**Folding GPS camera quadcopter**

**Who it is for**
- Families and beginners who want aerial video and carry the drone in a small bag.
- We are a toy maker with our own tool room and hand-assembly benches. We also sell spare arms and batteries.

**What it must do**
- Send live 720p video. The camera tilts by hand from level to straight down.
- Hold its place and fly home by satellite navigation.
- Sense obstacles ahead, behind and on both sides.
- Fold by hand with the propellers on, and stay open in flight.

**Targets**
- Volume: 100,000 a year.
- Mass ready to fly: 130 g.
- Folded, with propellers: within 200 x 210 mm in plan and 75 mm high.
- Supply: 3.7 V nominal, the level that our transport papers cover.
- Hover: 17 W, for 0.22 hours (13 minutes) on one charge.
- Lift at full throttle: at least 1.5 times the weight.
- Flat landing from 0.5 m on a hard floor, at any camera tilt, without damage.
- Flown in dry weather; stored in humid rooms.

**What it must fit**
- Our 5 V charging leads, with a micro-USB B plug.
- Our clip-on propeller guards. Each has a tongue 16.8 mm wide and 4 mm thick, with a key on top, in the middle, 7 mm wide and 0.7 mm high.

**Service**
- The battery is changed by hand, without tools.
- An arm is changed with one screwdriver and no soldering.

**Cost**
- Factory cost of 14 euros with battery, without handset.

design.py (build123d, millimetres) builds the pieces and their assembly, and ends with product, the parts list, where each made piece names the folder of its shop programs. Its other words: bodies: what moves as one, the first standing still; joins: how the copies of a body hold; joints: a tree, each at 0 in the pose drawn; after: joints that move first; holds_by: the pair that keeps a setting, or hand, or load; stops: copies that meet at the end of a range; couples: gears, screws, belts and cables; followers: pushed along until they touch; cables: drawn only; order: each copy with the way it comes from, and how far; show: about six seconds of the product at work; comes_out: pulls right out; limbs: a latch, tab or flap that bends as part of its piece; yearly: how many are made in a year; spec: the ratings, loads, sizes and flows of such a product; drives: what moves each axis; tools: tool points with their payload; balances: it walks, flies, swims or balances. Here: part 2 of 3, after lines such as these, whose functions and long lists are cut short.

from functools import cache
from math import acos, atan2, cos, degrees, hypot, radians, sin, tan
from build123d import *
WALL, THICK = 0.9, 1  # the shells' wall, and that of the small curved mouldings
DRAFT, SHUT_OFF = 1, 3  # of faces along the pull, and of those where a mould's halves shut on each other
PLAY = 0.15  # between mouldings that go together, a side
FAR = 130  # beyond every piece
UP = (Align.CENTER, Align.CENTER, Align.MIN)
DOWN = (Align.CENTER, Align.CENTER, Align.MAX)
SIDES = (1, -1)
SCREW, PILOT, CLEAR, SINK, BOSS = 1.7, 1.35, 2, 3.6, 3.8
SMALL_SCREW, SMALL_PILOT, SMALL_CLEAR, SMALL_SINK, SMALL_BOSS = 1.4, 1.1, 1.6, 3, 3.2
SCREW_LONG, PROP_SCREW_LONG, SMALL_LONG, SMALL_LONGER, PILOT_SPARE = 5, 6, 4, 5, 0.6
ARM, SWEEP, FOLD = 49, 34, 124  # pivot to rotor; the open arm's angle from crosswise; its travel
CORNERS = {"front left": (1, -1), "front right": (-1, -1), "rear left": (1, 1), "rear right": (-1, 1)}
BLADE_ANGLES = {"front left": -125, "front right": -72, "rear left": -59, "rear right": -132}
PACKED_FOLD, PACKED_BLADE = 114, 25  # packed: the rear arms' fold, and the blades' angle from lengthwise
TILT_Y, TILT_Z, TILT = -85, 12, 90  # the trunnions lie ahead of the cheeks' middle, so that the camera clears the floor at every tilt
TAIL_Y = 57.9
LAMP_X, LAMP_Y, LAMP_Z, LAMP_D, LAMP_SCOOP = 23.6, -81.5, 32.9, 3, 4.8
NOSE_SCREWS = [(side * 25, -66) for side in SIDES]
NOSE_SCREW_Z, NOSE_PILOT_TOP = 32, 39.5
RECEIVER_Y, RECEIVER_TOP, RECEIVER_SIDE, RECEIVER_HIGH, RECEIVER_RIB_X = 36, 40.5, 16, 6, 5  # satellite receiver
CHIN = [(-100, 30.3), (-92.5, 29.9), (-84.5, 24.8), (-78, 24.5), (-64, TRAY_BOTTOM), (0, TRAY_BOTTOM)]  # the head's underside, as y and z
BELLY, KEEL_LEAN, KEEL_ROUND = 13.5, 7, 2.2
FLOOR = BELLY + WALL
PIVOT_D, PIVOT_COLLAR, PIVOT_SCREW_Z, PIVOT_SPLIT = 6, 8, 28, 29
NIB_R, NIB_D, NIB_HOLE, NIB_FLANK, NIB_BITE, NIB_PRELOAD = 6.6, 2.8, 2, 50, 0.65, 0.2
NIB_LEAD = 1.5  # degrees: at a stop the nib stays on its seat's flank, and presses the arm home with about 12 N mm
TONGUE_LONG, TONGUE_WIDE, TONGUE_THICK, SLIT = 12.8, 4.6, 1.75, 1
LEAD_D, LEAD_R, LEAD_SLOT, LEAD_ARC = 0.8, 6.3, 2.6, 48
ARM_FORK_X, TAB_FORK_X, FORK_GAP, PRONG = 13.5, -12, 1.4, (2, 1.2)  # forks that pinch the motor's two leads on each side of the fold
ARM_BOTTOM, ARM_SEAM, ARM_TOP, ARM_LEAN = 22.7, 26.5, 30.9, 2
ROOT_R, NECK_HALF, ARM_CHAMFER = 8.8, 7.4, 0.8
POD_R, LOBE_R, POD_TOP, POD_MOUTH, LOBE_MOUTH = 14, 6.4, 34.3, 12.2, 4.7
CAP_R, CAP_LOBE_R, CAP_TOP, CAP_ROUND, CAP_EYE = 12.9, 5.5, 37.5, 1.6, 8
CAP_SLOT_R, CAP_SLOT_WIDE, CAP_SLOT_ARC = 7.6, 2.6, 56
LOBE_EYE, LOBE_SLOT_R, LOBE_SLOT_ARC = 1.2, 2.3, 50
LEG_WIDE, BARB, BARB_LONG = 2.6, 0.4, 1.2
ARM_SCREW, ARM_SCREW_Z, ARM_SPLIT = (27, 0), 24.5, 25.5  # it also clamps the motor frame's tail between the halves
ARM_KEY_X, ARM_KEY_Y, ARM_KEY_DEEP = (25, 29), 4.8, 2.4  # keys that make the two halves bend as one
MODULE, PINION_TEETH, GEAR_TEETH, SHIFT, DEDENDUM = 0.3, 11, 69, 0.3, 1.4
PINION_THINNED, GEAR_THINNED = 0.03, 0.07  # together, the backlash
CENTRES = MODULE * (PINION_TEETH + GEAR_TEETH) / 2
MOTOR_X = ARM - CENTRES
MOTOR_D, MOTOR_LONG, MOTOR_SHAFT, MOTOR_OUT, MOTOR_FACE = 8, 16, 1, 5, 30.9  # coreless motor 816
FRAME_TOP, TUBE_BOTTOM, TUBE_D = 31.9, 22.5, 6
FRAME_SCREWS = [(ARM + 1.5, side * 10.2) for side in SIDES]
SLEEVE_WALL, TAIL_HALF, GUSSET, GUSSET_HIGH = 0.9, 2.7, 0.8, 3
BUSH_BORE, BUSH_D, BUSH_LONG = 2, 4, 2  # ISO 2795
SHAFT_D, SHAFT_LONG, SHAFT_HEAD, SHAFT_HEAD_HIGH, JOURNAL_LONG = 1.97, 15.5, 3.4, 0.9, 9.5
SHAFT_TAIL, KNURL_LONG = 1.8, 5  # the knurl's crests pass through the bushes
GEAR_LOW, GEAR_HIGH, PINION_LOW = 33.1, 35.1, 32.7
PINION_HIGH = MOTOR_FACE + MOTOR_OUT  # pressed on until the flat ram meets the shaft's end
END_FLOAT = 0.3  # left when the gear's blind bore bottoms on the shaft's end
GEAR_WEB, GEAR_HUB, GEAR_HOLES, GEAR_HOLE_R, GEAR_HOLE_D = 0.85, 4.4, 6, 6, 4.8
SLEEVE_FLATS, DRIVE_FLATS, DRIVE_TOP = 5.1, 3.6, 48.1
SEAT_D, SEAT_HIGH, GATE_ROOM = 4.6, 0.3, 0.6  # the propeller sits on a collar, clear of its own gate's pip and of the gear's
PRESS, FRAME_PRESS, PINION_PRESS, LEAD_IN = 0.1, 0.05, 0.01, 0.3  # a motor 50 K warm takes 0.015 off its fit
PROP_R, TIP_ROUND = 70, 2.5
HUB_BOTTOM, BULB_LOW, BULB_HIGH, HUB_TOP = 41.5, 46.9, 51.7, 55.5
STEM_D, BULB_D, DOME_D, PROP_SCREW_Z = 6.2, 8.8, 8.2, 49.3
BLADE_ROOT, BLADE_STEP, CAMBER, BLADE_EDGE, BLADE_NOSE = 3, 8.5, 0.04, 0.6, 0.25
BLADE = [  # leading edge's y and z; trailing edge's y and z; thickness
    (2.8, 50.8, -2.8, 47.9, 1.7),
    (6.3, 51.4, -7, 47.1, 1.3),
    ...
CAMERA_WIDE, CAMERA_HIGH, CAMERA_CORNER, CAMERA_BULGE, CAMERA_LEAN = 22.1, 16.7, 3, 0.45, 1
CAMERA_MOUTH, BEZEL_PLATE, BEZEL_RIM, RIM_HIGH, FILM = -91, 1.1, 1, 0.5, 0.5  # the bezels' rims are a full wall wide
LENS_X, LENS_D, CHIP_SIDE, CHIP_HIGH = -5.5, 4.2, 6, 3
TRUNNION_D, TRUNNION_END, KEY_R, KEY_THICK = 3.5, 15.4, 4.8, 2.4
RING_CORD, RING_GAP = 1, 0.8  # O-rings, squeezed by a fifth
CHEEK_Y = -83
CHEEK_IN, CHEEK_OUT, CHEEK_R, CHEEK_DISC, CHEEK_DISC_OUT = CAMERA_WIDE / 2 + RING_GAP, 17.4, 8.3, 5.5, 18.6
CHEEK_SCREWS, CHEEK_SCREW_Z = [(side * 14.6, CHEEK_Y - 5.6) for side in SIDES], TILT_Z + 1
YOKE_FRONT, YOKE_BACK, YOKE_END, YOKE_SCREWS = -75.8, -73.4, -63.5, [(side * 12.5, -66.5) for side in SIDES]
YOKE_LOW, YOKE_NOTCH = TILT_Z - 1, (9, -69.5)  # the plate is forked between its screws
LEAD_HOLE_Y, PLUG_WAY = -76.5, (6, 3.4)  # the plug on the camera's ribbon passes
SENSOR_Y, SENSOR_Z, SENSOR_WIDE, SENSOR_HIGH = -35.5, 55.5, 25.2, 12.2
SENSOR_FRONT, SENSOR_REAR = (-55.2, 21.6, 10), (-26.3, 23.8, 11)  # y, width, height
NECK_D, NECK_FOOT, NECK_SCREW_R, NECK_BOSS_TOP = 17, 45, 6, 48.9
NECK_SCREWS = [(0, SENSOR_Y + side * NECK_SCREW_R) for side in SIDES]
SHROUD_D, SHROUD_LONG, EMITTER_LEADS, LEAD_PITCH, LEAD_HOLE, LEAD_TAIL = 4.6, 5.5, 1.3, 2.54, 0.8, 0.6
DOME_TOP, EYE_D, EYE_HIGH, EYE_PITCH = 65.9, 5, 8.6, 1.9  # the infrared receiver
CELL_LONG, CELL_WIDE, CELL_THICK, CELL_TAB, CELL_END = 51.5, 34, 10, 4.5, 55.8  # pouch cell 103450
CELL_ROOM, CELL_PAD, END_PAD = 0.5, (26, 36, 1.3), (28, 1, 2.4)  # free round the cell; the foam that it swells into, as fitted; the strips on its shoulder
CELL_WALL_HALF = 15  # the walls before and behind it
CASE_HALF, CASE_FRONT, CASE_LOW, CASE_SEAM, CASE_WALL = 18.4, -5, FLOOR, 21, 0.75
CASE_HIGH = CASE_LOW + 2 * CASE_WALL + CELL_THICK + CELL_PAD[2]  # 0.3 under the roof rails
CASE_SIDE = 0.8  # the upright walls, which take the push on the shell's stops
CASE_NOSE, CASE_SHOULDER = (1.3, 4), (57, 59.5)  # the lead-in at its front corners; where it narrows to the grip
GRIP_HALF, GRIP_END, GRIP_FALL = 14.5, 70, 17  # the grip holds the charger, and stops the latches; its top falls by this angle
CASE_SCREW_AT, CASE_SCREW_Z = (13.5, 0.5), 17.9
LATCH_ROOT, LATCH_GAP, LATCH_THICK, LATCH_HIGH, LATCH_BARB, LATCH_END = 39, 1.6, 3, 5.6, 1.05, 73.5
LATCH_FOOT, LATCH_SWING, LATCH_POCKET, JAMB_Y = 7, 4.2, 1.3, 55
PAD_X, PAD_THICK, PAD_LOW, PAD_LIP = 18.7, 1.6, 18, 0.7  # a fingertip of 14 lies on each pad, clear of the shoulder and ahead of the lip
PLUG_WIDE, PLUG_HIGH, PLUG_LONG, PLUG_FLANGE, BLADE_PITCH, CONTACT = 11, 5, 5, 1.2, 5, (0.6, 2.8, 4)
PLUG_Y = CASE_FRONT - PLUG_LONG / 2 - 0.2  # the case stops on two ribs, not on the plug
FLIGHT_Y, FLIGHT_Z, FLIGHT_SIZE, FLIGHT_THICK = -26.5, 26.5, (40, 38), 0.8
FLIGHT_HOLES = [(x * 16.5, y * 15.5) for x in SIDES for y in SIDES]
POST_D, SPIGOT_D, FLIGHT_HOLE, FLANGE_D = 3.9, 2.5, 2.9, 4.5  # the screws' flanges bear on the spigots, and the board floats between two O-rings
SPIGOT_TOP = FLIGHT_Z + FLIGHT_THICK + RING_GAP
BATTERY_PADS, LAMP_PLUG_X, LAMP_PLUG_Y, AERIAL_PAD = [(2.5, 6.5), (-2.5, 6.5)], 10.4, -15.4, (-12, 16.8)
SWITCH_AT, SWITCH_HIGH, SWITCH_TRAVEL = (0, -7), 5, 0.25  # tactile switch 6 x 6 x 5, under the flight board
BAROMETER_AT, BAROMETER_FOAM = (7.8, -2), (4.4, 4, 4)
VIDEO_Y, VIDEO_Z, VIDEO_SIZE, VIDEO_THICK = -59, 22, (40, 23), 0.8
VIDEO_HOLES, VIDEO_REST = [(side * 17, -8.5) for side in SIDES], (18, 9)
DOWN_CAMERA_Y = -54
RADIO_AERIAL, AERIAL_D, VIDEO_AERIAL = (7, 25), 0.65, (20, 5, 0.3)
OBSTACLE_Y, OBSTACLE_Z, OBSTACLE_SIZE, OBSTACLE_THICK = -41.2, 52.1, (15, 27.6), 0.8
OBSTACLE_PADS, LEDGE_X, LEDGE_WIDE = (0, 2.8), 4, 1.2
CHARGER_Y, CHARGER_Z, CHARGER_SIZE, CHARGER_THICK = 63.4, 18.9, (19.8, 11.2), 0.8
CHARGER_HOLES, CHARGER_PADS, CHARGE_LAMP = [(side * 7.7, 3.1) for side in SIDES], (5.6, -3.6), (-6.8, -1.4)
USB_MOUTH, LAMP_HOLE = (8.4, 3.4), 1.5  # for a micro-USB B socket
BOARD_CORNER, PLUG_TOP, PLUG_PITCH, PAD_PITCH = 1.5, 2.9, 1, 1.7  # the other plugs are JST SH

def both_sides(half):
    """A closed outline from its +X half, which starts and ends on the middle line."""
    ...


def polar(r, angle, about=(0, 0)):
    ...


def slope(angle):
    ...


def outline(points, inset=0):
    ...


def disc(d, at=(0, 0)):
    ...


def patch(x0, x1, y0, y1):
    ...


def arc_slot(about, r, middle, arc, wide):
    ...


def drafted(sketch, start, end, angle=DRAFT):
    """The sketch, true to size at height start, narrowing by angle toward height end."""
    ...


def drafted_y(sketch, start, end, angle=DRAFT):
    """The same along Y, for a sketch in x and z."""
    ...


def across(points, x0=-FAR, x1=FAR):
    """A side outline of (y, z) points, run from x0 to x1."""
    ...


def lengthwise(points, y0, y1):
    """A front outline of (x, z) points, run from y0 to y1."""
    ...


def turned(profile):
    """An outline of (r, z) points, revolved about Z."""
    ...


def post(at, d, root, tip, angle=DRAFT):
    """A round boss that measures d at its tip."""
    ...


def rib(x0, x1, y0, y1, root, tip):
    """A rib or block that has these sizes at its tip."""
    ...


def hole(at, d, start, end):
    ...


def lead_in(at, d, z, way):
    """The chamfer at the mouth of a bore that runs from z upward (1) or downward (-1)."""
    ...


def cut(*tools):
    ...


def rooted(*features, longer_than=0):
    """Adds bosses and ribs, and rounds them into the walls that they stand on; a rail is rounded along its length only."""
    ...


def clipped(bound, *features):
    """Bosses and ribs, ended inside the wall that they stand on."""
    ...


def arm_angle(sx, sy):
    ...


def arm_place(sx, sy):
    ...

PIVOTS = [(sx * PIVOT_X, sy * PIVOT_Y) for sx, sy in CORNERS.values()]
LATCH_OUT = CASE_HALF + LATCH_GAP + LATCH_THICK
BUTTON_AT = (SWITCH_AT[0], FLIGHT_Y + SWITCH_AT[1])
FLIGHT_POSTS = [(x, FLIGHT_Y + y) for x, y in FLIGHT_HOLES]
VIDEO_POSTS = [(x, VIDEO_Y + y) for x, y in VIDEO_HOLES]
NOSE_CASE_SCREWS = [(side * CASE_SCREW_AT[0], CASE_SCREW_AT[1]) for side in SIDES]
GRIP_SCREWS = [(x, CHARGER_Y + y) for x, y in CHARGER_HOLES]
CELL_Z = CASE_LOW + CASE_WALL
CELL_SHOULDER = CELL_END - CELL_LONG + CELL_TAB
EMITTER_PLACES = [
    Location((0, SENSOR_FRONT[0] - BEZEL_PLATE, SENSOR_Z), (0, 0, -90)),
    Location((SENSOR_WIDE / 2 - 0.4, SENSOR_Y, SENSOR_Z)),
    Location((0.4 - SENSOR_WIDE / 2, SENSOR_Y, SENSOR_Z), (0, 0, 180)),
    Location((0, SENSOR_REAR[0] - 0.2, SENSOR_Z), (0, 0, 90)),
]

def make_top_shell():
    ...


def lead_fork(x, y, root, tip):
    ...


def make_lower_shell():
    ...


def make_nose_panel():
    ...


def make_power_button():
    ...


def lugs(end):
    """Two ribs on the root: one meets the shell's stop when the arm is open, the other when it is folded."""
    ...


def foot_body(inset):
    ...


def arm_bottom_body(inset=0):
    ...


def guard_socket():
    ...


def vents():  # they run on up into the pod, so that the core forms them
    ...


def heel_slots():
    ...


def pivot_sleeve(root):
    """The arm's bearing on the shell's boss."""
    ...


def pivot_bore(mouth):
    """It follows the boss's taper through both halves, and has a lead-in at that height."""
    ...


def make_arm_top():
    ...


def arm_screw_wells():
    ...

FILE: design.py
def arm_bottom_half(folded):
    """Its detent has one seat for the open arm, and one so many degrees to each side, for a left or a right arm folded."""
    with BuildPart() as bottom:
        add([arm_bottom_body(), *lugs(ARM_BOTTOM + ARM_CHAMFER / 2)])
        cut(arm_bottom_body(WALL), guard_socket(), *vents(), *heel_slots())
        arm_boss, *frame_bosses = [post(at, SMALL_SINK + 2 * WALL, ARM_BOTTOM + WALL / 2, ARM_SPLIT) for at in [ARM_SCREW, *FRAME_SCREWS]]
        rooted(pivot_sleeve(ARM_BOTTOM + WALL / 2), arm_boss, *lead_fork(ARM_FORK_X, 0, ARM_BOTTOM + WALL / 2, ARM_SEAM))
        add(frame_bosses)  # they run into the bowl's wall
        for x, way in zip(ARM_KEY_X, (-1, 1)):  # the keys' pockets
            add([rib(x + way * PLAY, x + way * (PLAY + PRONG[1]), side * ARM_KEY_Y, side * (NECK_HALF - 0.2), ARM_BOTTOM + WALL / 2, ARM_SEAM) for side in SIDES])
        add(clipped(foot_body(WALL / 2), rib(MOTOR_X - WALL / 2, MOTOR_X + WALL / 2, MOTOR_D / 2 - 0.7, LOBE_R, 0, MOTOR_FACE - MOTOR_LONG - 0.2)))  # keeps the motor in mesh after a hard landing
        cut(*pivot_bore(ARM_BOTTOM), *arm_screw_wells(), *[hole(at, SMALL_CLEAR, ARM_BOTTOM, ARM_SEAM) for at in [ARM_SCREW, *FRAME_SCREWS]])
        cut(*[hole(polar(NIB_R, 180 + angle), NIB_HOLE, ARM_BOTTOM, ARM_SEAM) for angle in (0, folded, -folded)])
        cut(drafted(arc_slot((0, 0), LEAD_R, 0, LEAD_ARC, LEAD_SLOT), ARM_BOTTOM, ARM_BOTTOM + WALL, 0))  # the motor's plug and leads pass
    return bottom.part


def make_arm_bottom():
    return arm_bottom_half(FOLD + 2 * NIB_LEAD)


def make_rear_arm_bottom():
    return arm_bottom_half(PACKED_FOLD + NIB_LEAD)


def cap_body(inset=0):
    with BuildPart() as body:
        for x, r in ((0, CAP_R), (-CENTRES, CAP_LOBE_R)):
            with BuildPart():
                add(drafted(disc(2 * (r - inset), (x, 0)), POD_TOP - (inset > 0) * 0.2, CAP_TOP - inset, 4))
                fillet(edges().group_by(Axis.Z)[-1], CAP_ROUND - inset)
    return body.part


def cap_windows():
    """The rim is open round each snap leg."""
    half = LEG_WIDE / 2 + SLIT + (CAP_TOP - POD_TOP) * slope(SHUT_OFF)  # the mould shuts in these windows, so their sides lean
    return [drafted(patch(-half, half, side * (POD_MOUTH - 1.2), side * POD_R), CAP_TOP + 1, FRAME_TOP, SHUT_OFF) for side in SIDES]


def make_gear_cap():
    out, catch = POD_MOUTH - 0.15, POD_TOP - WALL - 0.05
    leg = [(out - 0.95, catch - BARB_LONG), (out - 0.05, catch - BARB_LONG), (out + BARB + 0.1, catch - 0.4), (out + BARB + 0.1, catch), (out, catch),
           (out - 0.1, CAP_TOP - 0.5), (out - 0.6, CAP_TOP), (out - 1.4, CAP_TOP), (out - 1.4, CAP_TOP - THICK), (out - 1.05, CAP_TOP - THICK)]
    with BuildPart() as cap:
        add(cap_body())
        cut(cap_body(THICK), *cap_windows())
        add([across([(side * y, z) for y, z in leg], -LEG_WIDE / 2, LEG_WIDE / 2) for side in SIDES])
        add(drafted(arc_slot((-CENTRES, 0), LOBE_MOUTH - 0.6, 180, 50, THICK), POD_TOP - WALL, CAP_TOP - 0.7, 0))  # spigot
        with BuildSketch(Plane.XY.offset(CAP_TOP)):
            Circle(CAP_EYE / 2)
            add([arc_slot((0, 0), CAP_SLOT_R, angle, CAP_SLOT_ARC, CAP_SLOT_WIDE) for angle in (0, 120, 240)])
            add([disc(LOBE_EYE, (-CENTRES, 0)), *[arc_slot((-CENTRES, 0), LOBE_SLOT_R, angle, LOBE_SLOT_ARC, SLIT) for angle in (60, 180, 300)]])
        extrude(amount=-THICK, mode=Mode.SUBTRACT)
    return cap.part


# Rotor drive, about the rotor's axis; the motor lies on -X


def over_frame_tail(top):
    """The room over the frame's tail, up to the motor's sleeve; there the sleeve's draft is reversed."""
    half = TAIL_HALF + 0.1
    room = across(both_sides([(0, ARM_SEAM), (half, ARM_SEAM), (half + (top - ARM_SEAM) * slope(SHUT_OFF), top), (0, top)]), -FAR, -CENTRES)
    return room - hole((-CENTRES, 0), MOTOR_D + SLEEVE_WALL, ARM_SEAM, top)


def make_motor_frame():
    motor, ears, tail = (-CENTRES, 0), [(x - ARM, y) for x, y in FRAME_SCREWS], ARM_SCREW[0] - ARM
    back = -CENTRES - MOTOR_D / 2 - SLEEVE_WALL
    with BuildPart() as frame:
        add(drafted(disc(MOTOR_D + 2 * SLEEVE_WALL, motor), FRAME_TOP, ARM_SPLIT, DRAFT * 0.6))  # a closed ring
        add(post(motor, MOTOR_D + 2 * SLEEVE_WALL + 0.1, ARM_SEAM, FRAME_TOP, DRAFT * 0.6) & over_frame_tail(FRAME_TOP))
        add(drafted(patch(tail - SMALL_BOSS / 2 - 0.2, back + 1.5, -TAIL_HALF, TAIL_HALF), ARM_SEAM, ARM_SPLIT, 0))  # the tail is the third fixing, beyond the motor
        for side in SIDES:
            gusset = [(tail - 1, ARM_SEAM), (back + 1.5, ARM_SEAM), (back + 1.5, ARM_SEAM + GUSSET_HIGH), (back - 0.5, ARM_SEAM + GUSSET_HIGH), (tail - 1, ARM_SEAM + 0.5)]
            add(lengthwise(gusset, side * (TAIL_HALF - GUSSET), side * TAIL_HALF))
        cut(hole((tail, 0), SMALL_CLEAR, ARM_SPLIT, ARM_SEAM))
        add(drafted(disc(TUBE_D), FRAME_TOP, TUBE_BOTTOM, DRAFT * 0.6))
        add(drafted(patch(-CENTRES, 0, -2.4, 2.4), FRAME_TOP, MOTOR_FACE))
        add(rib(-CENTRES, 0, -0.4, 0.4, FRAME_TOP, ARM_SPLIT))
        for x, y in ears:
            add(post((x, y), SMALL_BOSS - 0.2, FRAME_TOP, ARM_SPLIT))
            add(drafted(outline([(-1.3, 0), (1.3, 0), (x + 1.3, y), (x - 1.3, y)]), FRAME_TOP, MOTOR_FACE))
            add(drafted(outline([(-0.5, 0), (0.5, 0), (x + 0.5, y), (x - 0.5, y)]), FRAME_TOP, ARM_SEAM, DRAFT * 0.6))
            cut(hole((x, y), SMALL_PILOT, ARM_SPLIT, MOTOR_FACE))
        cut(hole(motor, MOTOR_D - FRAME_PRESS, ARM_SPLIT, MOTOR_FACE), hole(motor, 4.8, MOTOR_FACE, FRAME_TOP), lead_in(motor, MOTOR_D - FRAME_PRESS, ARM_SPLIT, 1))  # seat for a motor 816
        seat = polygon(BUSH_D - FRAME_PRESS, 8)  # its flats give to the bush, which then lies captive between the gear and the shaft's head
        cut(drafted(seat, FRAME_TOP, FRAME_TOP - BUSH_LONG, 0), drafted(seat, TUBE_BOTTOM, TUBE_BOTTOM + BUSH_LONG, 0))
        cut(post((0, 0), BUSH_D - 1, TUBE_BOTTOM, FRAME_TOP, DRAFT * 0.6))
    return frame.part


def gear_outline(teeth, shift, thinned):
    """Involute teeth of 20 degrees, the first on +X."""
    pitch = MODULE * teeth / 2
    base, tip, root = pitch * cos(radians(20)), pitch + MODULE * (1 + shift), pitch - MODULE * (DEDENDUM - shift)
    involute = lambda r: degrees(tan(acos(min(base / r, 1))) - acos(min(base / r, 1)))
    half = lambda r: 90 / teeth + degrees((2 * shift * MODULE * slope(20) - thinned) / (2 * pitch)) + involute(pitch) - involute(r)
    radii = [root, (root + tip) / 2, tip]
    edges = []
    for k in range(teeth):
        middle = 360 * k / teeth
        rising, falling = ([polar(r, middle + way * half(r)) for r in radii[::-way]] for way in (-1, 1))
        edges += [Edge.make_three_point_arc(*rising), Edge.make_line(rising[-1], falling[0]), Edge.make_three_point_arc(*falling)]
        edges.append(Edge.make_line(falling[-1], polar(root, middle + 360 / teeth - half(root))))
    return Face(Wire(edges))


def polygon(flats, sides):
    with BuildSketch() as sketch:
        RegularPolygon(flats / 2, sides, major_radius=False)
    return sketch.sketch


def make_main_gear():
    rim = MODULE * (GEAR_TEETH / 2 - DEDENDUM - SHIFT) - GEAR_WEB
    with BuildPart() as gear:
        extrude(Plane.XY.offset(GEAR_LOW) * gear_outline(GEAR_TEETH, -SHIFT, GEAR_THINNED), amount=GEAR_HIGH - GEAR_LOW, dir=(0, 0, 1))
        cut(drafted(disc(2 * rim), GEAR_LOW, GEAR_HIGH - GEAR_WEB, 3))
        with Locations((0, 0, GEAR_HIGH)), PolarLocations(GEAR_HOLE_R, GEAR_HOLES):
            Hole(GEAR_HOLE_D / 2)
        add(post((0, 0), GEAR_HUB, GEAR_HIGH - GEAR_WEB, FRAME_TOP + END_FLOAT))
        add(drafted(polygon(SLEEVE_FLATS, 8), GEAR_HIGH, HUB_BOTTOM - SEAT_HIGH, DRAFT * 0.6))
        add(hole((0, 0), SEAT_D, HUB_BOTTOM - SEAT_HIGH, HUB_BOTTOM))
        add(drafted(polygon(DRIVE_FLATS, 6), HUB_BOTTOM, DRIVE_TOP - GATE_ROOM, DRAFT * 0.6))  # drives the propeller
        cut(hole((0, 0), SHAFT_TAIL - PRESS, FRAME_TOP, TUBE_BOTTOM + SHAFT_LONG), lead_in((0, 0), SHAFT_TAIL - PRESS, FRAME_TOP + END_FLOAT, 1))
        cut(hole((0, 0), PILOT, DRIVE_TOP, PROP_SCREW_Z - PROP_SCREW_LONG - PILOT_SPARE))
    return gear.part


def make_pinion():
    with BuildPart() as pinion:
        extrude(Plane.XY.offset(PINION_LOW) * gear_outline(PINION_TEETH, SHIFT, PINION_THINNED), amount=PINION_HIGH - PINION_LOW, dir=(0, 0, 1))
        cut(hole((0, 0), MOTOR_SHAFT - PINION_PRESS, PINION_LOW, PINION_HIGH))  # the knurl of the motor's shaft cuts its own splines
        cut(drafted(disc(MOTOR_SHAFT + LEAD_IN), PINION_LOW, PINION_LOW + LEAD_IN, 30))
    return pinion.part


def make_rotor_shaft():
    with BuildPart() as shaft:
        add(turned([(0, 0), (SHAFT_D / 2, 0), (SHAFT_D / 2, JOURNAL_LONG), (SHAFT_TAIL / 2, JOURNAL_LONG + LEAD_IN), (SHAFT_TAIL / 2, SHAFT_LONG), (0, SHAFT_LONG)]))
        chamfer(shaft.edges().group_by(Axis.Z)[-1], 0.2)
        Cylinder(SHAFT_HEAD / 2, SHAFT_HEAD_HIGH, align=DOWN)
        chamfer(shaft.edges().group_by(Axis.Z)[0], 0.2)
    return shaft.part


def blade_sections(hand):
    """For each station: its radius, the camber line's three points and the thickness. Hand 1 lifts when it turns anticlockwise."""
    for k, (lead_y, lead_z, trail_y, trail_z, thick) in enumerate(BLADE):
        middle = (hand * (lead_y + trail_y) / 2, (lead_z + trail_z) / 2 + CAMBER * (lead_y - trail_y))
        yield BLADE_ROOT + k * BLADE_STEP, [(hand * lead_y, lead_z), middle, (hand * trail_y, trail_z)], thick


def propeller(hand):
    with BuildPart() as blade:
        for r, line, thick in blade_sections(hand):
            lead, middle, trail = map(Vector, line)
            inner = [lead + (middle - lead).normalized() * BLADE_NOSE, middle, trail + (middle - trail).normalized() * BLADE_NOSE]
            upper, lower = ([(at.X, at.Y + way * t / 2) for at, t in zip(inner, (BLADE_EDGE, thick, BLADE_EDGE))] for way in SIDES)
            with BuildSketch(Plane.YZ.offset(r)):
                with BuildLine():
                    Spline(*upper)
                    ThreePointArc(upper[-1], trail, lower[-1])
                    Spline(*reversed(lower))
                    ThreePointArc(lower[0], lead, upper[0])
                make_face()
        loft()
        tip = BLADE[-1][0]
        with BuildSketch(Plane.XY.offset(HUB_BOTTOM)) as ends:
            add(outline([(0, -12), (PROP_R - 12, -12), (PROP_R - 12, 12), (0, 12)]))
            add(outline([(PROP_R - 12, -tip - 2), (PROP_R, -tip + 0.1), (PROP_R, tip - 0.1), (PROP_R - 12, tip + 2)]))
            fillet(ends.vertices().group_by(Axis.X)[-1], TIP_ROUND)
        extrude(amount=HUB_TOP - HUB_BOTTOM, mode=Mode.INTERSECT)
    with BuildPart() as prop:
        with BuildSketch(Plane.XZ):
            with BuildLine():
                Polyline((SINK / 2 + 0.3, HUB_TOP), (0, HUB_TOP), (0, HUB_BOTTOM), (STEM_D / 2 - 0.1, HUB_BOTTOM), (STEM_D / 2, BULB_LOW - 1.5), (BULB_D / 2, BULB_LOW + 0.4), (BULB_D / 2, BULB_HIGH - 0.3), (DOME_D / 2, BULB_HIGH))
                RadiusArc((DOME_D / 2, BULB_HIGH), (SINK / 2 + 0.3, HUB_TOP), -5)
            make_face()
        revolve(axis=Axis.Z)
        add([blade.part, blade.part.rotate(Axis.Z, 180)])
        cut(drafted(polygon(DRIVE_FLATS + PLAY, 6), HUB_BOTTOM, DRIVE_TOP, DRAFT * 0.6))
        cut(post((0, 0), SINK, HUB_TOP, PROP_SCREW_Z, DRAFT * 0.6), hole((0, 0), CLEAR, DRIVE_TOP, PROP_SCREW_Z))
    return prop.part


def make_propeller_cw():
    return propeller(-1)


def make_propeller_ccw():
    return propeller(1)


# Nose camera


def camera_outline(inset=0):
    """A rounded frame with slightly bowed sides, in x and z."""
    x, z = CAMERA_WIDE / 2 - inset, CAMERA_HIGH / 2 - inset
    u, v = x - CAMERA_BULGE, z - CAMERA_BULGE
    with BuildSketch() as sketch:
        with BuildLine():
            for a, middle, b in (((u, -v), (x, 0), (u, v)), ((u, v), (0, z), (-u, v)), ((-u, v), (-x, 0), (-u, -v)), ((-u, -v), (0, -z), (u, -v))):
                ThreePointArc(a, middle, b)
        make_face()
        fillet(sketch.vertices(), CAMERA_CORNER - inset)
    return Pos(0, TILT_Z) * sketch.sketch


def on_tilt_axis(profile, y=TILT_Y):
    """An outline of (r, x) points, revolved about the tilt axis, or about a line beside it."""
    return Location((0, y, TILT_Z), (0, 90, 0)) * turned(profile)


MOUTH_INSET = (TILT_Y - CAMERA_MOUTH) * slope(CAMERA_LEAN)


def camera_back(inset, start):
    r = CAMERA_HIGH / 2 + 0.05 - inset
    with BuildPart() as back:
        add(drafted_y(camera_outline(inset), start, TILT_Y + r + 1, CAMERA_LEAN))
        cut(across([(TILT_Y, -20), (TILT_Y + 20, -20), (TILT_Y + 20, 40), (TILT_Y, 40)]) - on_tilt_axis([(0, -20), (r, -20), (r, 20), (0, 20)]))
    return back.part

def make_camera_housing():
    with BuildPart() as housing:
        add([drafted_y(camera_outline(), TILT_Y, CAMERA_MOUTH, CAMERA_LEAN), camera_back(0, TILT_Y)])
        add(on_tilt_axis([(0, -TRUNNION_END), (TRUNNION_D / 2, -TRUNNION_END), (TRUNNION_D / 2, TRUNNION_END), (0, TRUNNION_END)]))
        cut(camera_back(MOUTH_INSET + THICK, CAMERA_MOUTH))
        for side in SIDES:  # keys that meet the yoke's stops
            add(drafted_y(patch(side * (CHEEK_IN + 1.5), side * TRUNNION_END, TILT_Z - KEY_THICK / 2, TILT_Z + KEY_THICK / 2), TILT_Y, TILT_Y + KEY_R, 0))
        cut(drafted_y(patch(-PLUG_WAY[0] / 2, PLUG_WAY[0] / 2, TILT_Z + 1, TILT_Z + 1 + PLUG_WAY[1]), TILT_Y + 3, TILT_Y + 10, 0))  # for the lead
    return housing.part


def make_camera_bezel():
    face, lip, half = CAMERA_MOUTH - BEZEL_PLATE, MOUTH_INSET + THICK + 0.08, CHIP_SIDE / 2 + 0.05
    with BuildPart() as bezel:
        add(drafted_y(camera_outline(MOUTH_INSET), CAMERA_MOUTH, face - RIM_HIGH, CAMERA_LEAN))
        cut(drafted_y(camera_outline(MOUTH_INSET + BEZEL_RIM), face - RIM_HIGH, face, 0))
        add(drafted_y(camera_outline(lip), CAMERA_MOUTH, CAMERA_MOUTH + 1.5, 2) - drafted_y(camera_outline(lip + BEZEL_PLATE + 0.05), CAMERA_MOUTH, CAMERA_MOUTH + 2, 0))  # spigot
        add(drafted_y(patch(LENS_X - half - BEZEL_PLATE, LENS_X + half + BEZEL_PLATE, TILT_Z - half - BEZEL_PLATE, TILT_Z + half + BEZEL_PLATE), CAMERA_MOUTH, CAMERA_MOUTH + 1.5, 0))  # the module's pocket
        cut(drafted_y(patch(LENS_X - half, LENS_X + half, TILT_Z - half, TILT_Z + half), CAMERA_MOUTH, CAMERA_MOUTH + 2, 0))
        cut(drafted_y(disc(LENS_D, (LENS_X, TILT_Z)), face, CAMERA_MOUTH, 0))
    return bezel.part


def camera_face_outline():
    return Pos(0, -TILT_Z) * camera_outline(MOUTH_INSET + BEZEL_RIM + 0.1)


def make_camera_face():
    with BuildPart() as face:
        extrude(camera_face_outline(), amount=FILM, dir=(0, 0, 1))
        cut(hole((LENS_X, 0), LENS_D, 0, FILM))
    return face.part


def cheek_room(way):
    """The hollow of one cheek above (1) or below (-1) the tilt axis, and the trunnion's bearing."""
    with BuildPart() as room:
        add(on_tilt_axis([(0, CHEEK_IN), (CHEEK_R - WALL - 0.2, CHEEK_IN), (CHEEK_R - WALL - 0.2, CHEEK_OUT), (0, CHEEK_OUT)], CHEEK_Y))
        add(drafted(patch(CHEEK_IN + 1.1, CHEEK_OUT - 1.25, TILT_Y - KEY_THICK / 2 - 0.07, CHEEK_Y + CHEEK_R), TILT_Z, TILT_Z + way * (CHEEK_R + 1)), mode=Mode.INTERSECT)  # its front wall stops the key, camera down
        add(on_tilt_axis([(0, 0), (TRUNNION_D / 2 + 0.1, 0), (TRUNNION_D / 2 + 0.1, TRUNNION_END), (0, TRUNNION_END)]))
    return room.part


def yoke_half(way):
    """Both cheeks' shells on one side of the tilt axis, with their plate under the belly."""
    end, rise = TILT_Z + way * (CHEEK_R + 1), (CHEEK_R, 3.5)[way < 0]
    with BuildPart() as cheek:
        add(on_tilt_axis([(0, CHEEK_IN), (CHEEK_R, CHEEK_IN), (CHEEK_R, CHEEK_OUT - 1.2), (CHEEK_R - 1, CHEEK_OUT - 0.2), (CHEEK_DISC + 0.2, CHEEK_OUT), (CHEEK_DISC, CHEEK_DISC_OUT - 0.5), (CHEEK_DISC - 0.6, CHEEK_DISC_OUT + 0.2), (0, CHEEK_DISC_OUT + 0.2)], CHEEK_Y))
        add(across([(CHEEK_Y + 1, TILT_Z), (YOKE_BACK, TILT_Z), (YOKE_BACK - 0.6, TILT_Z + way * rise), (CHEEK_Y + 1, TILT_Z + way * (CHEEK_R - 0.3))], CHEEK_IN, CHEEK_OUT - 3))
        add(drafted(patch(CHEEK_IN, CHEEK_DISC_OUT, TILT_Y - 12, YOKE_END), TILT_Z, end), mode=Mode.INTERSECT)
        cut(cheek_room(way))
        if way < 0:  # stops the key, camera level
            add(rib(CHEEK_IN + WALL / 2, CHEEK_OUT - WALL, TILT_Y + KEY_R - 1.6, TILT_Y + KEY_R - 0.4, TILT_Z - CHEEK_R + 1.1, TILT_Z - KEY_THICK / 2))
    with BuildPart() as half:
        add([cheek.part, cheek.part.mirror(Plane.YZ)])
        x, y = YOKE_NOTCH
        plate = [(CHEEK_OUT - 2, YOKE_FRONT), (CHEEK_OUT - 2, YOKE_END), (x + 1, YOKE_END), (x - 1, y)]
        add(drafted(outline([*plate, *[(-u, v) for u, v in reversed(plate)]]), TILT_Z, BELLY if way > 0 else YOKE_LOW))  # it runs right across, between the cheeks
        cut(*[hole(at, CLEAR, YOKE_LOW, BELLY) for at in YOKE_SCREWS])
    return half.part


def cheek_screw_wells():
    return [post(at, SMALL_SINK - 0.1, TILT_Z + CHEEK_R, CHEEK_SCREW_Z, DRAFT * 0.6) for at in CHEEK_SCREWS]


def make_yoke_top():
    with BuildPart() as yoke:
        add(yoke_half(1))
        cut(*cheek_screw_wells(), *[hole(at, SMALL_CLEAR, TILT_Z, CHEEK_SCREW_Z) for at in CHEEK_SCREWS])
    return yoke.part


def make_yoke_bottom():
    with BuildPart() as yoke:
        add(yoke_half(-1))
        cut(*[hole(at, SMALL_PILOT, TILT_Z, CHEEK_SCREW_Z - SMALL_LONG - PILOT_SPARE) for at in CHEEK_SCREWS])
    return yoke.part


# Obstacle head


def stadium(wide, high, inset=0):
    with BuildSketch() as sketch:
        with Locations((0, SENSOR_Z)):
            SlotOverall(wide - 2 * inset, high - 2 * inset)
    return sketch.sketch


def sensor_body(end, inset=0, short=0):
    """From the seam to the front or the rear, with its half of the neck."""
    y, wide, high = end
    way = 1 if y > SENSOR_Y else -1
    with BuildPart() as body:
        loft([Plane.XZ.offset(-SENSOR_Y) * stadium(SENSOR_WIDE, SENSOR_HIGH, inset), Plane.XZ.offset(way * short - y) * stadium(wide, high, inset)], ruled=True)
        if way > 0 and not inset:
            fillet(body.faces().sort_by(Axis.Y)[-1].edges(), 1)
        add(hole((0, SENSOR_Y), NECK_D - 2 * inset, NECK_FOOT - inset, SENSOR_Z - 3) & across([(SENSOR_Y, 0), (y, 0), (y, FAR), (SENSOR_Y, FAR)]))
    return body.part


def sensor_ports():
    """The openings in the seam, for the side emitters and the receiver."""
    with BuildPart() as ports:
        with Locations((0, SENSOR_Y, SENSOR_Z)):
            Cylinder(SHROUD_D / 2 + 0.05, SENSOR_WIDE + 2, rotation=(0, 90, 0))
            Cylinder(EYE_D / 2 + 0.1, SENSOR_HIGH / 2 + 1, align=UP)
    return ports.part


def sensor_half(end, short):
    at = NECK_SCREWS[end[0] < SENSOR_Y]
    way = 1 if at[1] > SENSOR_Y else -1
    with BuildPart() as half:
        add(sensor_body(end))
        cut(sensor_body(end, THICK, short))
        add(drafted_y(patch(-SMALL_BOSS / 2, SMALL_BOSS / 2, NECK_FOOT, NECK_BOSS_TOP), SENSOR_Y + way * (NECK_D / 2 - 0.6), at[1] - way * 1.7, 0))
        cut(hole(at, SMALL_PILOT, NECK_FOOT, NECK_BOSS_TOP))
        cut(sensor_ports())
    return half.part


def board_ledges(root, tip):
    """Two ribs under one end of the obstacle board."""
    return [drafted_y(patch(side * LEDGE_X, side * (LEDGE_X + LEDGE_WIDE), OBSTACLE_Z - 1.4, OBSTACLE_Z - 0.05), root, tip, 0) for side in SIDES]


def board_keepers(root, tip):
    """Two ribs that keep it down."""
    high = OBSTACLE_Z + OBSTACLE_THICK + 0.05
    return [drafted_y(patch(side * LEDGE_X, side * (LEDGE_X + LEDGE_WIDE), high, high + 1.2), root, tip, 0) for side in SIDES]


def make_sensor_front():
    with BuildPart() as front:
        add(sensor_half(SENSOR_FRONT, 0))
        add(board_ledges(SENSOR_FRONT[0], SENSOR_FRONT[0] + 2.5))
    return front.part


def make_sensor_rear():
    y = SENSOR_REAR[0]
    with BuildPart() as rear:
        add(sensor_half(SENSOR_REAR, THICK))
        add([*board_ledges(y - THICK / 2, y - 3), *board_keepers(y - THICK / 2, y - 3)])
        cut(drafted_y(disc(SHROUD_D + 0.1, (0, SENSOR_Z)), y, y - THICK, 0))  # rear emitter
    return rear.part


def make_sensor_bezel():
    y, wide, high = SENSOR_FRONT
    with BuildPart() as bezel:
        add(drafted_y(stadium(wide, high), y, y - BEZEL_PLATE - RIM_HIGH))
        cut(drafted_y(stadium(wide, high, BEZEL_RIM), y - BEZEL_PLATE - RIM_HIGH, y - BEZEL_PLATE, 0))
        add(board_keepers(y, y + 2))
        for side in SIDES:  # spigots
            add(drafted_y(arc_slot((side * (wide - high) / 2, SENSOR_Z), high / 2 - 1.5 * THICK - 0.05, 90 - side * 65, 80, THICK), y, y + 1.5, 0))
        cut(drafted_y(disc(SHROUD_D + 0.1, (0, SENSOR_Z)), y, y - BEZEL_PLATE, 0))
    return bezel.part


def sensor_face_outline():
    return Pos(0, -SENSOR_Z) * stadium(*SENSOR_FRONT[1:], BEZEL_RIM + 0.1)


def make_sensor_face():
    with BuildPart() as face:
        extrude(sensor_face_outline(), amount=FILM, dir=(0, 0, 1))
        cut(hole((0, 0), SHROUD_D + 0.1, 0, FILM))
    return face.part


# Battery cassette


def grip_top(inset=0):
    """The plane of the grip's falling top."""
    return Plane((0, CASE_SHOULDER[1] + 1, CASE_HIGH), z_dir=(0, slope(GRIP_FALL), 1)).offset(-inset)


def case_body(end, inset=0):
    way, (cut_x, cut_y), (wide_to, narrow_from) = 1 if end > CASE_SEAM else -1, CASE_NOSE, CASE_SHOULDER
    half = [(CASE_HALF - cut_x, CASE_FRONT), (CASE_HALF, CASE_FRONT + cut_y), (CASE_HALF, wide_to), (GRIP_HALF, narrow_from), (GRIP_HALF, GRIP_END)]
    with BuildPart() as body:
        add(drafted(outline([*half, *[(-x, y) for x, y in reversed(half)]], inset * CASE_SIDE / CASE_WALL), CASE_SEAM, end - way * inset))
        split(bisect_by=grip_top(inset), keep=Keep.BOTTOM)
        rim = [edge for face in body.faces() if abs(face.normal_at().Z) < 0.1 for edge in face.edges() if way * (edge.center().Z - CASE_SEAM) > 3.5]
        fillet(rim, 1.1 - inset)
    return body.part


def case_mouths():
    """The openings in the seam, for the blade socket and the charging socket."""
    (wide, high), half = USB_MOUTH, PLUG_WIDE / 2 + 0.05
    return [drafted_y(patch(-half, half, CASE_SEAM - PLUG_HIGH / 2, CASE_SEAM + PLUG_HIGH / 2), -FAR, CASE_FRONT + 2, 0),
            drafted_y(patch(-wide / 2, wide / 2, CASE_SEAM - high / 2, CASE_SEAM + high / 2), GRIP_END - 2, FAR, 0)]


def case_half(end):
    way, back, wall = 1 if end > CASE_SEAM else -1, CASE_FRONT + PLUG_LONG, CELL_SHOULDER - END_PAD[1] - CELL_ROOM
    root = end - way * CASE_WALL / 2
    with BuildPart() as half:
        add(case_body(end))
        cut(case_body(end, CASE_WALL), *case_mouths())
        for side in SIDES:  # ribs behind the socket's flange
            add(rib(side * (PLUG_WIDE / 2 + 0.1), side * (PLUG_WIDE / 2 + 0.1 + CASE_SIDE), CASE_FRONT + CASE_SIDE + 1.45, back, root, CASE_SEAM))
        # a wall right across the cell's padded shoulder, on this side of its protection board
        add(rib(-CELL_WALL_HALF, CELL_WALL_HALF, wall - CASE_WALL, wall, root, CELL_Z + CELL_THICK / 2 + way * (CELL_THICK / 2 - END_PAD[2] - 0.3)))
    return half.part


def case_screw_wells():
    return [post(at, SMALL_SINK, CASE_LOW - 0.5, CASE_SCREW_Z) for at in NOSE_CASE_SCREWS + GRIP_SCREWS]


def make_battery_tray():
    low, boss = CASE_LOW + CASE_WALL / 2, SMALL_SINK + 2 * CASE_SIDE + 0.2
    with BuildPart() as tray:
        add(case_half(CASE_LOW))
        add([post(at, boss, low, CASE_SEAM) for at in NOSE_CASE_SCREWS])
        cut(*[post(at, SMALL_BOSS + PLAY, CASE_SEAM, CHARGER_Z) for at in NOSE_CASE_SCREWS])  # sockets that line the halves up
        for x, y in GRIP_SCREWS:  # posts for the charge board, run into the grip's end wall
            add(clipped(case_body(CASE_LOW, CASE_WALL / 2), post((x, y), boss, low, CHARGER_Z), rib(x - boss / 2 + 0.3, x + boss / 2 - 0.3, y, GRIP_END, CASE_LOW, CHARGER_Z)))
        add(rib(-CELL_WALL_HALF, CELL_WALL_HALF, CELL_END + CELL_ROOM, CELL_END + CELL_ROOM + CASE_WALL, low, CASE_SEAM))  # the wall behind the cell
        cut(*case_screw_wells(), *[hole(at, SMALL_CLEAR, CASE_SCREW_Z, CHARGER_Z) for at in NOSE_CASE_SCREWS + GRIP_SCREWS])
    return tray.part


def latch_pockets(start, end):
    """They leave each latch's arm an H in section."""
    x = LATCH_OUT - LATCH_THICK / 2
    return [rib(side * (x - LATCH_POCKET / 2), side * (x + LATCH_POCKET / 2), LATCH_ROOT + 1, JAMB_Y, start, end) for side in SIDES]


def make_battery_lid():
    x0, x1, catch, face = CASE_HALF + LATCH_GAP, LATCH_OUT, JAMB_Y - 2 * PLAY, PAD_X + PAD_THICK
    inner, outer, web = CASE_SHOULDER[1] + 3.5, CASE_SHOULDER[1] + 4.5, CASE_SEAM + LATCH_HIGH / 2
    pad = [(face, outer), (face, LATCH_END - 1.5), (face + PAD_LIP, LATCH_END - 1), (face + PAD_LIP, LATCH_END), (PAD_X, LATCH_END), (PAD_X, inner)]
    latch = [(CASE_HALF - 0.5, LATCH_ROOT - LATCH_FOOT), (x1, LATCH_ROOT - 0.5), (x1, catch - 3.5), (x1 + LATCH_BARB, catch - 0.5), (x1 + LATCH_BARB, catch), (x1, catch),
             (x1, TAIL_Y), *pad, (x0, CASE_SHOULDER[1] + 1.5), (x0, LATCH_ROOT), (CASE_HALF - 0.5, LATCH_ROOT)]
    with BuildPart() as latches:
        for side in SIDES:
            add(drafted(outline([(side * x, y) for x, y in latch]), CASE_SEAM, CASE_SEAM + LATCH_HIGH, DRAFT * 0.6))
            add(drafted(outline([(side * x, y) for x, y in pad]), CASE_SEAM, PAD_LOW, DRAFT * 0.6))
        split(bisect_by=grip_top(), keep=Keep.BOTTOM)
        cut(*latch_pockets(CASE_SEAM, web - CASE_SIDE / 2), *latch_pockets(CASE_HIGH, web + CASE_SIDE / 2))
    with BuildPart() as lid:
        add([case_half(CASE_HIGH), latches.part])
        for screws, tip in ((NOSE_CASE_SCREWS, CHARGER_Z), (GRIP_SCREWS, CHARGER_Z + CHARGER_THICK)):
            for at in screws:
                add(post(at, SMALL_BOSS, CASE_HIGH - CASE_WALL / 2, tip, DRAFT * 0.6).split(grip_top(CASE_WALL / 2), Keep.BOTTOM))
                cut(hole(at, SMALL_PILOT, tip, CASE_SCREW_Z + SMALL_LONGER + PILOT_SPARE))
        cut(hole((CHARGE_LAMP[0], CHARGER_Y + CHARGE_LAMP[1]), LAMP_HOLE, CASE_SEAM, CASE_HIGH))
    return lid.part


# Bare boards


def board(size, thick, holes, d):
    with BuildPart() as bare:
        with BuildSketch():
            RectangleRounded(*size, BOARD_CORNER)
            for at in holes:
                add(disc(d, at), mode=Mode.SUBTRACT)
        extrude(amount=thick)
    return bare.part


def make_flight_board():
    with BuildPart() as flight:
        add(board(FLIGHT_SIZE, FLIGHT_THICK, FLIGHT_HOLES, FLIGHT_HOLE))
        cut(hole(AERIAL_PAD, AERIAL_D + 0.05, 0, FLIGHT_THICK))
    return flight.part


def make_video_board():
    return board(VIDEO_SIZE, VIDEO_THICK, VIDEO_HOLES, SMALL_CLEAR)


def lead_holes():
    """The two holes of each emitter, then the receiver's three, on the obstacle board."""
    feet = [Pos(0, -OBSTACLE_Y) * place * Pos(-SHROUD_LONG - EMITTER_LEADS, 0) for place in EMITTER_PLACES]
    eye = [(k * EYE_PITCH, SENSOR_Y - OBSTACLE_Y) for k in (-1, 0, 1)]
    return [*[[tuple((foot * Pos(0, side * LEAD_PITCH / 2)).position)[:2] for side in SIDES] for foot in feet], eye]


def make_obstacle_board():
    return board(OBSTACLE_SIZE, OBSTACLE_THICK, [at for some in lead_holes() for at in some], LEAD_HOLE)


def make_charge_board():
    return board(CHARGER_SIZE, CHARGER_THICK, CHARGER_HOLES, SMALL_CLEAR)




def tapping_screw(d, long):
    with BuildPart() as screw:
        add(turned([(0, -long), (0.15, -long), (d / 2, 0.8 * d - long), (d / 2, 0), (0.95 * d, 0), (0.95 * d, 0.48 * d), (0.65 * d, 0.83 * d), (0, 0.83 * d)]))
        with Locations((0, 0, 0.83 * d)):
            for turn in (0, 90):
                Box(d, 0.22 * d, 0.45 * d, rotation=(0, 0, turn), align=DOWN, mode=Mode.SUBTRACT)
    return screw.part


def make_screw():
    return tapping_screw(SCREW, SCREW_LONG)


def make_long_screw():
    return tapping_screw(SCREW, PROP_SCREW_LONG)


def make_small_screw():
    return tapping_screw(SMALL_SCREW, SMALL_LONG)


def make_longer_small_screw():
    return tapping_screw(SMALL_SCREW, SMALL_LONGER)


def make_flange_screw():
    with BuildPart() as screw:
        add(tapping_screw(SMALL_SCREW, SMALL_LONGER))
        Cylinder(FLANGE_D / 2, 0.35, align=UP)
    return screw.part


def make_motor_can():
    with BuildPart() as can:
        Cylinder(MOTOR_D / 2, MOTOR_LONG, align=DOWN)
        fillet(can.edges().group_by(Axis.Z)[-1], 0.4)
        Cylinder(1.25, 0.5, align=UP)
        cut(hole((0, 0), MOTOR_D - 1, -MOTOR_LONG, 0.4 - MOTOR_LONG), hole((0, 0), MOTOR_SHAFT + 0.06, 0.5, 2 - MOTOR_LONG))
    return can.part


def make_motor_shaft():
    with BuildPart() as shaft:
        add(hole((0, 0), MOTOR_SHAFT, 3 - MOTOR_LONG, MOTOR_OUT))
        chamfer(shaft.edges().group_by(Axis.Z)[-1], 0.1)
    return shaft.part


def make_bush():
    with BuildPart() as bush:
        Cylinder(BUSH_D / 2, BUSH_LONG, align=UP)
        chamfer(bush.edges().filter_by(GeomType.CIRCLE), 0.2)
        Hole(BUSH_BORE / 2)
    return bush.part


def o_ring(bore):
    with BuildPart() as ring:
        Torus((bore + RING_CORD) / 2, RING_CORD / 2)
    return ring.part


def make_friction_ring():
    return o_ring(TRUNNION_D)


def make_board_ring():
    return o_ring(SPIGOT_D)


def domed(d, high, leads, count=2, pitch=LEAD_PITCH):
    """A leaded lamp or receiver with its flange on z = 0."""
    with BuildPart() as lamp:
        Cylinder(d / 2, high, align=UP)
        fillet(lamp.edges().group_by(Axis.Z)[-1], d / 2 - 0.1)
        Cylinder(d / 2 + 0.4, 1, align=UP)
        with GridLocations(pitch, 1, count, 1):
            Box(0.5, 0.5, leads, align=DOWN)
    return lamp.part


def make_lamp():
    return domed(LAMP_D, 5.2, 4)


def make_infrared_receiver():
    return domed(EYE_D, EYE_HIGH, DOME_TOP - EYE_HIGH - OBSTACLE_Z + LEAD_TAIL, 3, EYE_PITCH)


def make_emitter():
    """It shines along +X from the origin, and its leads are bent down to the board."""
    drop = SENSOR_Z - OBSTACLE_Z + LEAD_TAIL
    with BuildPart() as emitter:
        r = SHROUD_D / 2
        add(turned([(0, -SHROUD_LONG), (r, -SHROUD_LONG), (r, 0), (r - 0.5, 0), (r - 0.5, -2), (1.5, -2), (1.2, -1.1), (0.6, -0.6), (0, -0.5)]).rotate(Axis.Y, 90))
        for side in SIDES:
            with Locations((-SHROUD_LONG - EMITTER_LEADS, side * LEAD_PITCH / 2, 0.25)):
                Box(0.5, 0.5, drop + 0.25, align=DOWN)
                Box(EMITTER_LEADS, 0.5, 0.5, align=(Align.MIN, Align.CENTER, Align.MAX))
    return emitter.part


def camera_block():
    """It looks along +Z; the lens holder's face is z = 0."""
    with BuildPart() as module:
        Box(CHIP_SIDE, CHIP_SIDE, CHIP_HIGH, align=DOWN)
        add(turned([(0, 0), (LENS_D / 2 - 0.1, 0), (LENS_D / 2 - 0.1, WALL), (1.4, WALL), (0.7, 0.3), (0, 0.45)]))
    return module.part


def make_camera_module():
    return camera_block()


def make_downward_camera():
    return camera_block()


def make_receiver():
    with BuildPart() as receiver:
        Box(RECEIVER_SIDE - 1, RECEIVER_SIDE - 1, 2, align=DOWN)  # ceramic patch
        with Locations((0, 0, -2)):
            Box(RECEIVER_SIDE, RECEIVER_SIDE, 0.8, align=DOWN)
            Box(RECEIVER_SIDE - 3, RECEIVER_SIDE - 3, RECEIVER_HIGH - 2, align=DOWN)  # shield
    return receiver.part


def make_radio_aerial():
    """A quarter-wave wire that stands in the flight board and is bent toward the tail."""
    rise, long = RADIO_AERIAL
    with BuildPart() as aerial:
        with BuildLine(Plane.YZ):
            FilletPolyline((0, -LEAD_TAIL), (0, rise), (long, rise), radius=2)
        with BuildSketch(Plane.XY.offset(-LEAD_TAIL)):
            Circle(AERIAL_D / 2)
        sweep()
    return aerial.part


def make_video_aerial():
    with BuildPart() as aerial:
        Box(*VIDEO_AERIAL, align=UP)
    return aerial.part


def make_barometer_foam():
    """It keeps the rotors' wash off the barometer."""
    with BuildPart() as foam:
        Box(*BAROMETER_FOAM, align=UP)
        Box(*[size - 1.4 for size in BAROMETER_FOAM], align=UP, mode=Mode.SUBTRACT)
    return foam.part


def make_cell():
    """It lies on z = 0 with its tail at y = 0 and its protection board toward -Y."""
    with BuildPart() as cell:
        Box(CELL_WIDE, CELL_LONG - CELL_TAB, CELL_THICK, align=(Align.CENTER, Align.MAX, Align.MIN))
        fillet(cell.edges().filter_by(Axis.Y), 3)
        fillet(cell.faces().sort_by(Axis.Y)[-1].edges(), 1.2)
        with Locations((0, CELL_TAB - CELL_LONG, CELL_THICK / 2)):
            Box(CELL_WIDE - 1.5, CELL_TAB, 3.6, align=(Align.CENTER, Align.MAX, Align.CENTER))
    return cell.part


def make_cell_pad():
    with BuildPart() as pad:
        Box(*CELL_PAD, align=UP)
    return pad.part


def make_end_pad():
    with BuildPart() as pad:
        Box(*END_PAD, align=(Align.CENTER, Align.MAX, Align.CENTER))
    return pad.part


def connector_body(flange_at):
    with BuildPart() as body:
        Box(PLUG_WIDE, PLUG_LONG, PLUG_HIGH)
        with Locations((0, flange_at, 0)):
            Box(PLUG_WIDE + 2 * PLUG_FLANGE, 1.2, PLUG_HIGH)
    return body.part


def make_battery_plug():
    thick, high, long = CONTACT
    with BuildPart() as plug:
        add(connector_body(0))
        with Locations((0, (PLUG_LONG + long) / 2, 0)), GridLocations(BLADE_PITCH, 1, 2, 1):
            Box(thick, long, high)
    return plug.part


def make_battery_socket():
    thick, high, long = CONTACT
    with BuildPart() as socket:
        add(connector_body(CASE_SIDE + 0.7 - PLUG_LONG / 2))
        with Locations((0, (long + 0.3 - PLUG_LONG) / 2, 0)), GridLocations(BLADE_PITCH, 1, 2, 1):
            Box(thick + 0.04, long + 0.3, high + 0.4, mode=Mode.SUBTRACT)
    return socket.part


def make_switch_body():
    with BuildPart() as body:
        Box(6, 6, 3.5, align=UP)
        with GridLocations(7.5, 4.5, 2, 2):
            Box(1.5, 0.7, 0.3, align=UP)
        cut(hole((0, 0), 3.7, 3.5, 2.7 - SWITCH_TRAVEL))
    return body.part


def make_switch_button():
    with BuildPart() as button:
        add(hole((0, 0), 3.5, 2.7, SWITCH_HIGH))
        chamfer(button.edges().group_by(Axis.Z)[-1], 0.15)
    return button.part


# Places


def upward(at, z):
    """A screw that goes in from below."""
    return Location((*at, z), (180, 0, 0))


ARMS = {name: arm_place(*corner) for name, corner in CORNERS.items()}
FOLD_WAYS = {name: -sx * sy for name, (sx, sy) in CORNERS.items()}  # 1: anticlockwise from above
CLOCKWISE = [name for name in CORNERS if FOLD_WAYS[name] > 0]
PODS = {name: arm * Pos(ARM, 0) for name, arm in ARMS.items()}
MOTORS = {name: arm * Pos(MOTOR_X, 0) for name, arm in ARMS.items()}
ROTOR_TURNS = {name: BLADE_ANGLES[name] - arm_angle(*corner) for name, corner in CORNERS.items()}
ROTORS = {name: PODS[name] * Rot(0, 0, ROTOR_TURNS[name]) for name in CORNERS}
RATIO = GEAR_TEETH / PINION_TEETH
PINIONS = {name: MOTORS[name] * Rot(0, 0, 180 / PINION_TEETH - (ROTOR_TURNS[name] - 180) * RATIO) for name in CORNERS}
FORWARD = (90, 0, 0)  # turns +Z to the nose
(CHIN_Y0, CHIN_Z0), (CHIN_Y1, CHIN_Z1) = CHIN[2:4]
VIDEO_AERIAL_PLACE = Location((0, (CHIN_Y0 + CHIN_Y1) / 2, (CHIN_Z0 + CHIN_Z1) / 2 + WALL), (degrees(atan2(CHIN_Z1 - CHIN_Z0, CHIN_Y1 - CHIN_Y0)), 0, 0))

if __name__ == "__main__":
    arm_top, arm_bottom, rear_arm_bottom, gear_cap, motor_frame = make_arm_top(), make_arm_bottom(), make_rear_arm_bottom(), make_gear_cap(), make_motor_frame()
    motor_can, motor_shaft, pinion, main_gear, rotor_shaft, bush = make_motor_can(), make_motor_shaft(), make_pinion(), make_main_gear(), make_rotor_shaft(), make_bush()
    propeller_cw, propeller_ccw, screw, long_screw, small_screw = make_propeller_cw(), make_propeller_ccw(), make_screw(), make_long_screw(), make_small_screw()
    longer_small_screw, flange_screw, end_pad = make_longer_small_screw(), make_flange_screw(), make_end_pad()
    lamp, emitter, friction_ring, board_ring = make_lamp(), make_emitter(), make_friction_ring(), make_board_ring()
    assembly = Compound(children=[
        Location() * make_lower_shell(),  # Lower shell-1
        Location() * make_top_shell(),  # Top shell-1
        Location() * make_nose_panel(),  # Nose panel-1
        *[Location((side * LAMP_X, LAMP_Y + 1, LAMP_Z), FORWARD) * lamp for side in SIDES],  # Lamp
        *[upward(at, PIVOT_SCREW_Z) * screw for at in PIVOTS],  # Pivot screw
        *[upward(at, NOSE_SCREW_Z) * screw for at in NOSE_SCREWS],  # Shell screw
        *[ARMS[name] * arm_bottom for name, (sx, sy) in CORNERS.items() if sy < 0],  # Arm bottom
        *[ARMS[name] * rear_arm_bottom for name, (sx, sy) in CORNERS.items() if sy > 0],  # Rear arm bottom
        *[place * arm_top for place in ARMS.values()],  # Arm top
        *[place * upward(ARM_SCREW, ARM_SCREW_Z) * longer_small_screw for place in ARMS.values()],  # Arm screw
        *[place * gear_cap for place in PODS.values()],  # Gear cap
        *[place * motor_frame for place in PODS.values()],  # Motor frame
        *[place * upward(at, ARM_SCREW_Z) * small_screw for place in ARMS.values() for at in FRAME_SCREWS],  # Frame screw
        *[place * Pos(0, 0, MOTOR_FACE) * motor_can for place in MOTORS.values()],  # Motor can
        *[place * Pos(0, 0, MOTOR_FACE) * motor_shaft for place in MOTORS.values()],  # Motor shaft
        *[place * pinion for place in PINIONS.values()],  # Pinion
        *[place * Pos(0, 0, z) * bush for place in PODS.values() for z in (FRAME_TOP - BUSH_LONG, TUBE_BOTTOM)],  # Bush
        *[place * Pos(0, 0, TUBE_BOTTOM) * rotor_shaft for place in ROTORS.values()],  # Rotor shaft
        *[place * main_gear for place in ROTORS.values()],  # Main gear
        *[ROTORS[name] * propeller_cw for name in CORNERS if name in CLOCKWISE],  # Propeller CW
        *[ROTORS[name] * propeller_ccw for name in CORNERS if name not in CLOCKWISE],  # Propeller CCW
        *[place * Pos(0, 0, PROP_SCREW_Z) * long_screw for place in ROTORS.values()],  # Propeller screw
        Location() * make_yoke_top(),  # Yoke top-1
        Location() * make_yoke_bottom(),  # Yoke bottom-1
        *[Location((*at, CHEEK_SCREW_Z)) * small_screw for at in CHEEK_SCREWS],  # Cheek screw
        *[upward(at, YOKE_LOW) * long_screw for at in YOKE_SCREWS],  # Yoke screw
        Location() * make_camera_housing(),  # Camera housing-1
        Location() * make_camera_bezel(),  # Camera bezel-1
        Location((0, CAMERA_MOUTH - BEZEL_PLATE, TILT_Z), FORWARD) * make_camera_face(),  # Camera face-1
        Location((LENS_X, CAMERA_MOUTH, TILT_Z), FORWARD) * make_camera_module(),  # Camera module-1
        Location((0, DOWN_CAMERA_Y, FLOOR), (180, 0, 0)) * make_downward_camera(),  # Downward camera-1
        *[Location((side * (CHEEK_IN - RING_GAP / 2), TILT_Y, TILT_Z), (0, 90, 0)) * friction_ring for side in SIDES],  # Friction ring
        Location() * make_sensor_front(),  # Sensor front-1
        Location() * make_sensor_rear(),  # Sensor rear-1
        Location() * make_sensor_bezel(),  # Sensor bezel-1
        Location((0, SENSOR_FRONT[0] - BEZEL_PLATE, SENSOR_Z), FORWARD) * make_sensor_face(),  # Sensor face-1
        Location((0, OBSTACLE_Y, OBSTACLE_Z)) * make_obstacle_board(),  # Obstacle board-1
        *[place * emitter for place in EMITTER_PLACES],  # Emitter
        Location((0, SENSOR_Y, DOME_TOP - EYE_HIGH)) * make_infrared_receiver(),  # Infrared receiver-1
        *[upward(at, NECK_FOOT - WALL) * small_screw for at in NECK_SCREWS],  # Neck screw
        Location((0, FLIGHT_Y, FLIGHT_Z)) * make_flight_board(),  # Flight board-1
        *[Location((*at, z - RING_GAP / 2)) * board_ring for z in (FLIGHT_Z, SPIGOT_TOP) for at in FLIGHT_POSTS],  # Board ring
        *[Location((*at, SPIGOT_TOP)) * flange_screw for at in FLIGHT_POSTS],  # Flight board screw
        upward(BUTTON_AT, FLIGHT_Z) * make_switch_body(),  # Switch body-1
        upward(BUTTON_AT, FLIGHT_Z) * make_switch_button(),  # Switch button-1
        Location((*BUTTON_AT, 0)) * make_power_button(),  # Power button-1
        Location((0, VIDEO_Y, VIDEO_Z)) * make_video_board(),  # Video board-1
        *[Location((*at, VIDEO_Z + VIDEO_THICK)) * small_screw for at in VIDEO_POSTS],  # Video board screw
        Location((0, RECEIVER_Y, RECEIVER_TOP)) * make_receiver(),  # Satellite receiver-1

        Location((AERIAL_PAD[0], FLIGHT_Y + AERIAL_PAD[1], FLIGHT_Z)) * make_radio_aerial(),  # Radio aerial-1
        VIDEO_AERIAL_PLACE * make_video_aerial(),  # Video aerial-1
        Location((BAROMETER_AT[0], FLIGHT_Y + BAROMETER_AT[1], FLIGHT_Z + FLIGHT_THICK)) * make_barometer_foam(),  # Barometer foam-1
        Location((0, PLUG_Y, CASE_SEAM)) * make_battery_plug(),  # Battery plug-1
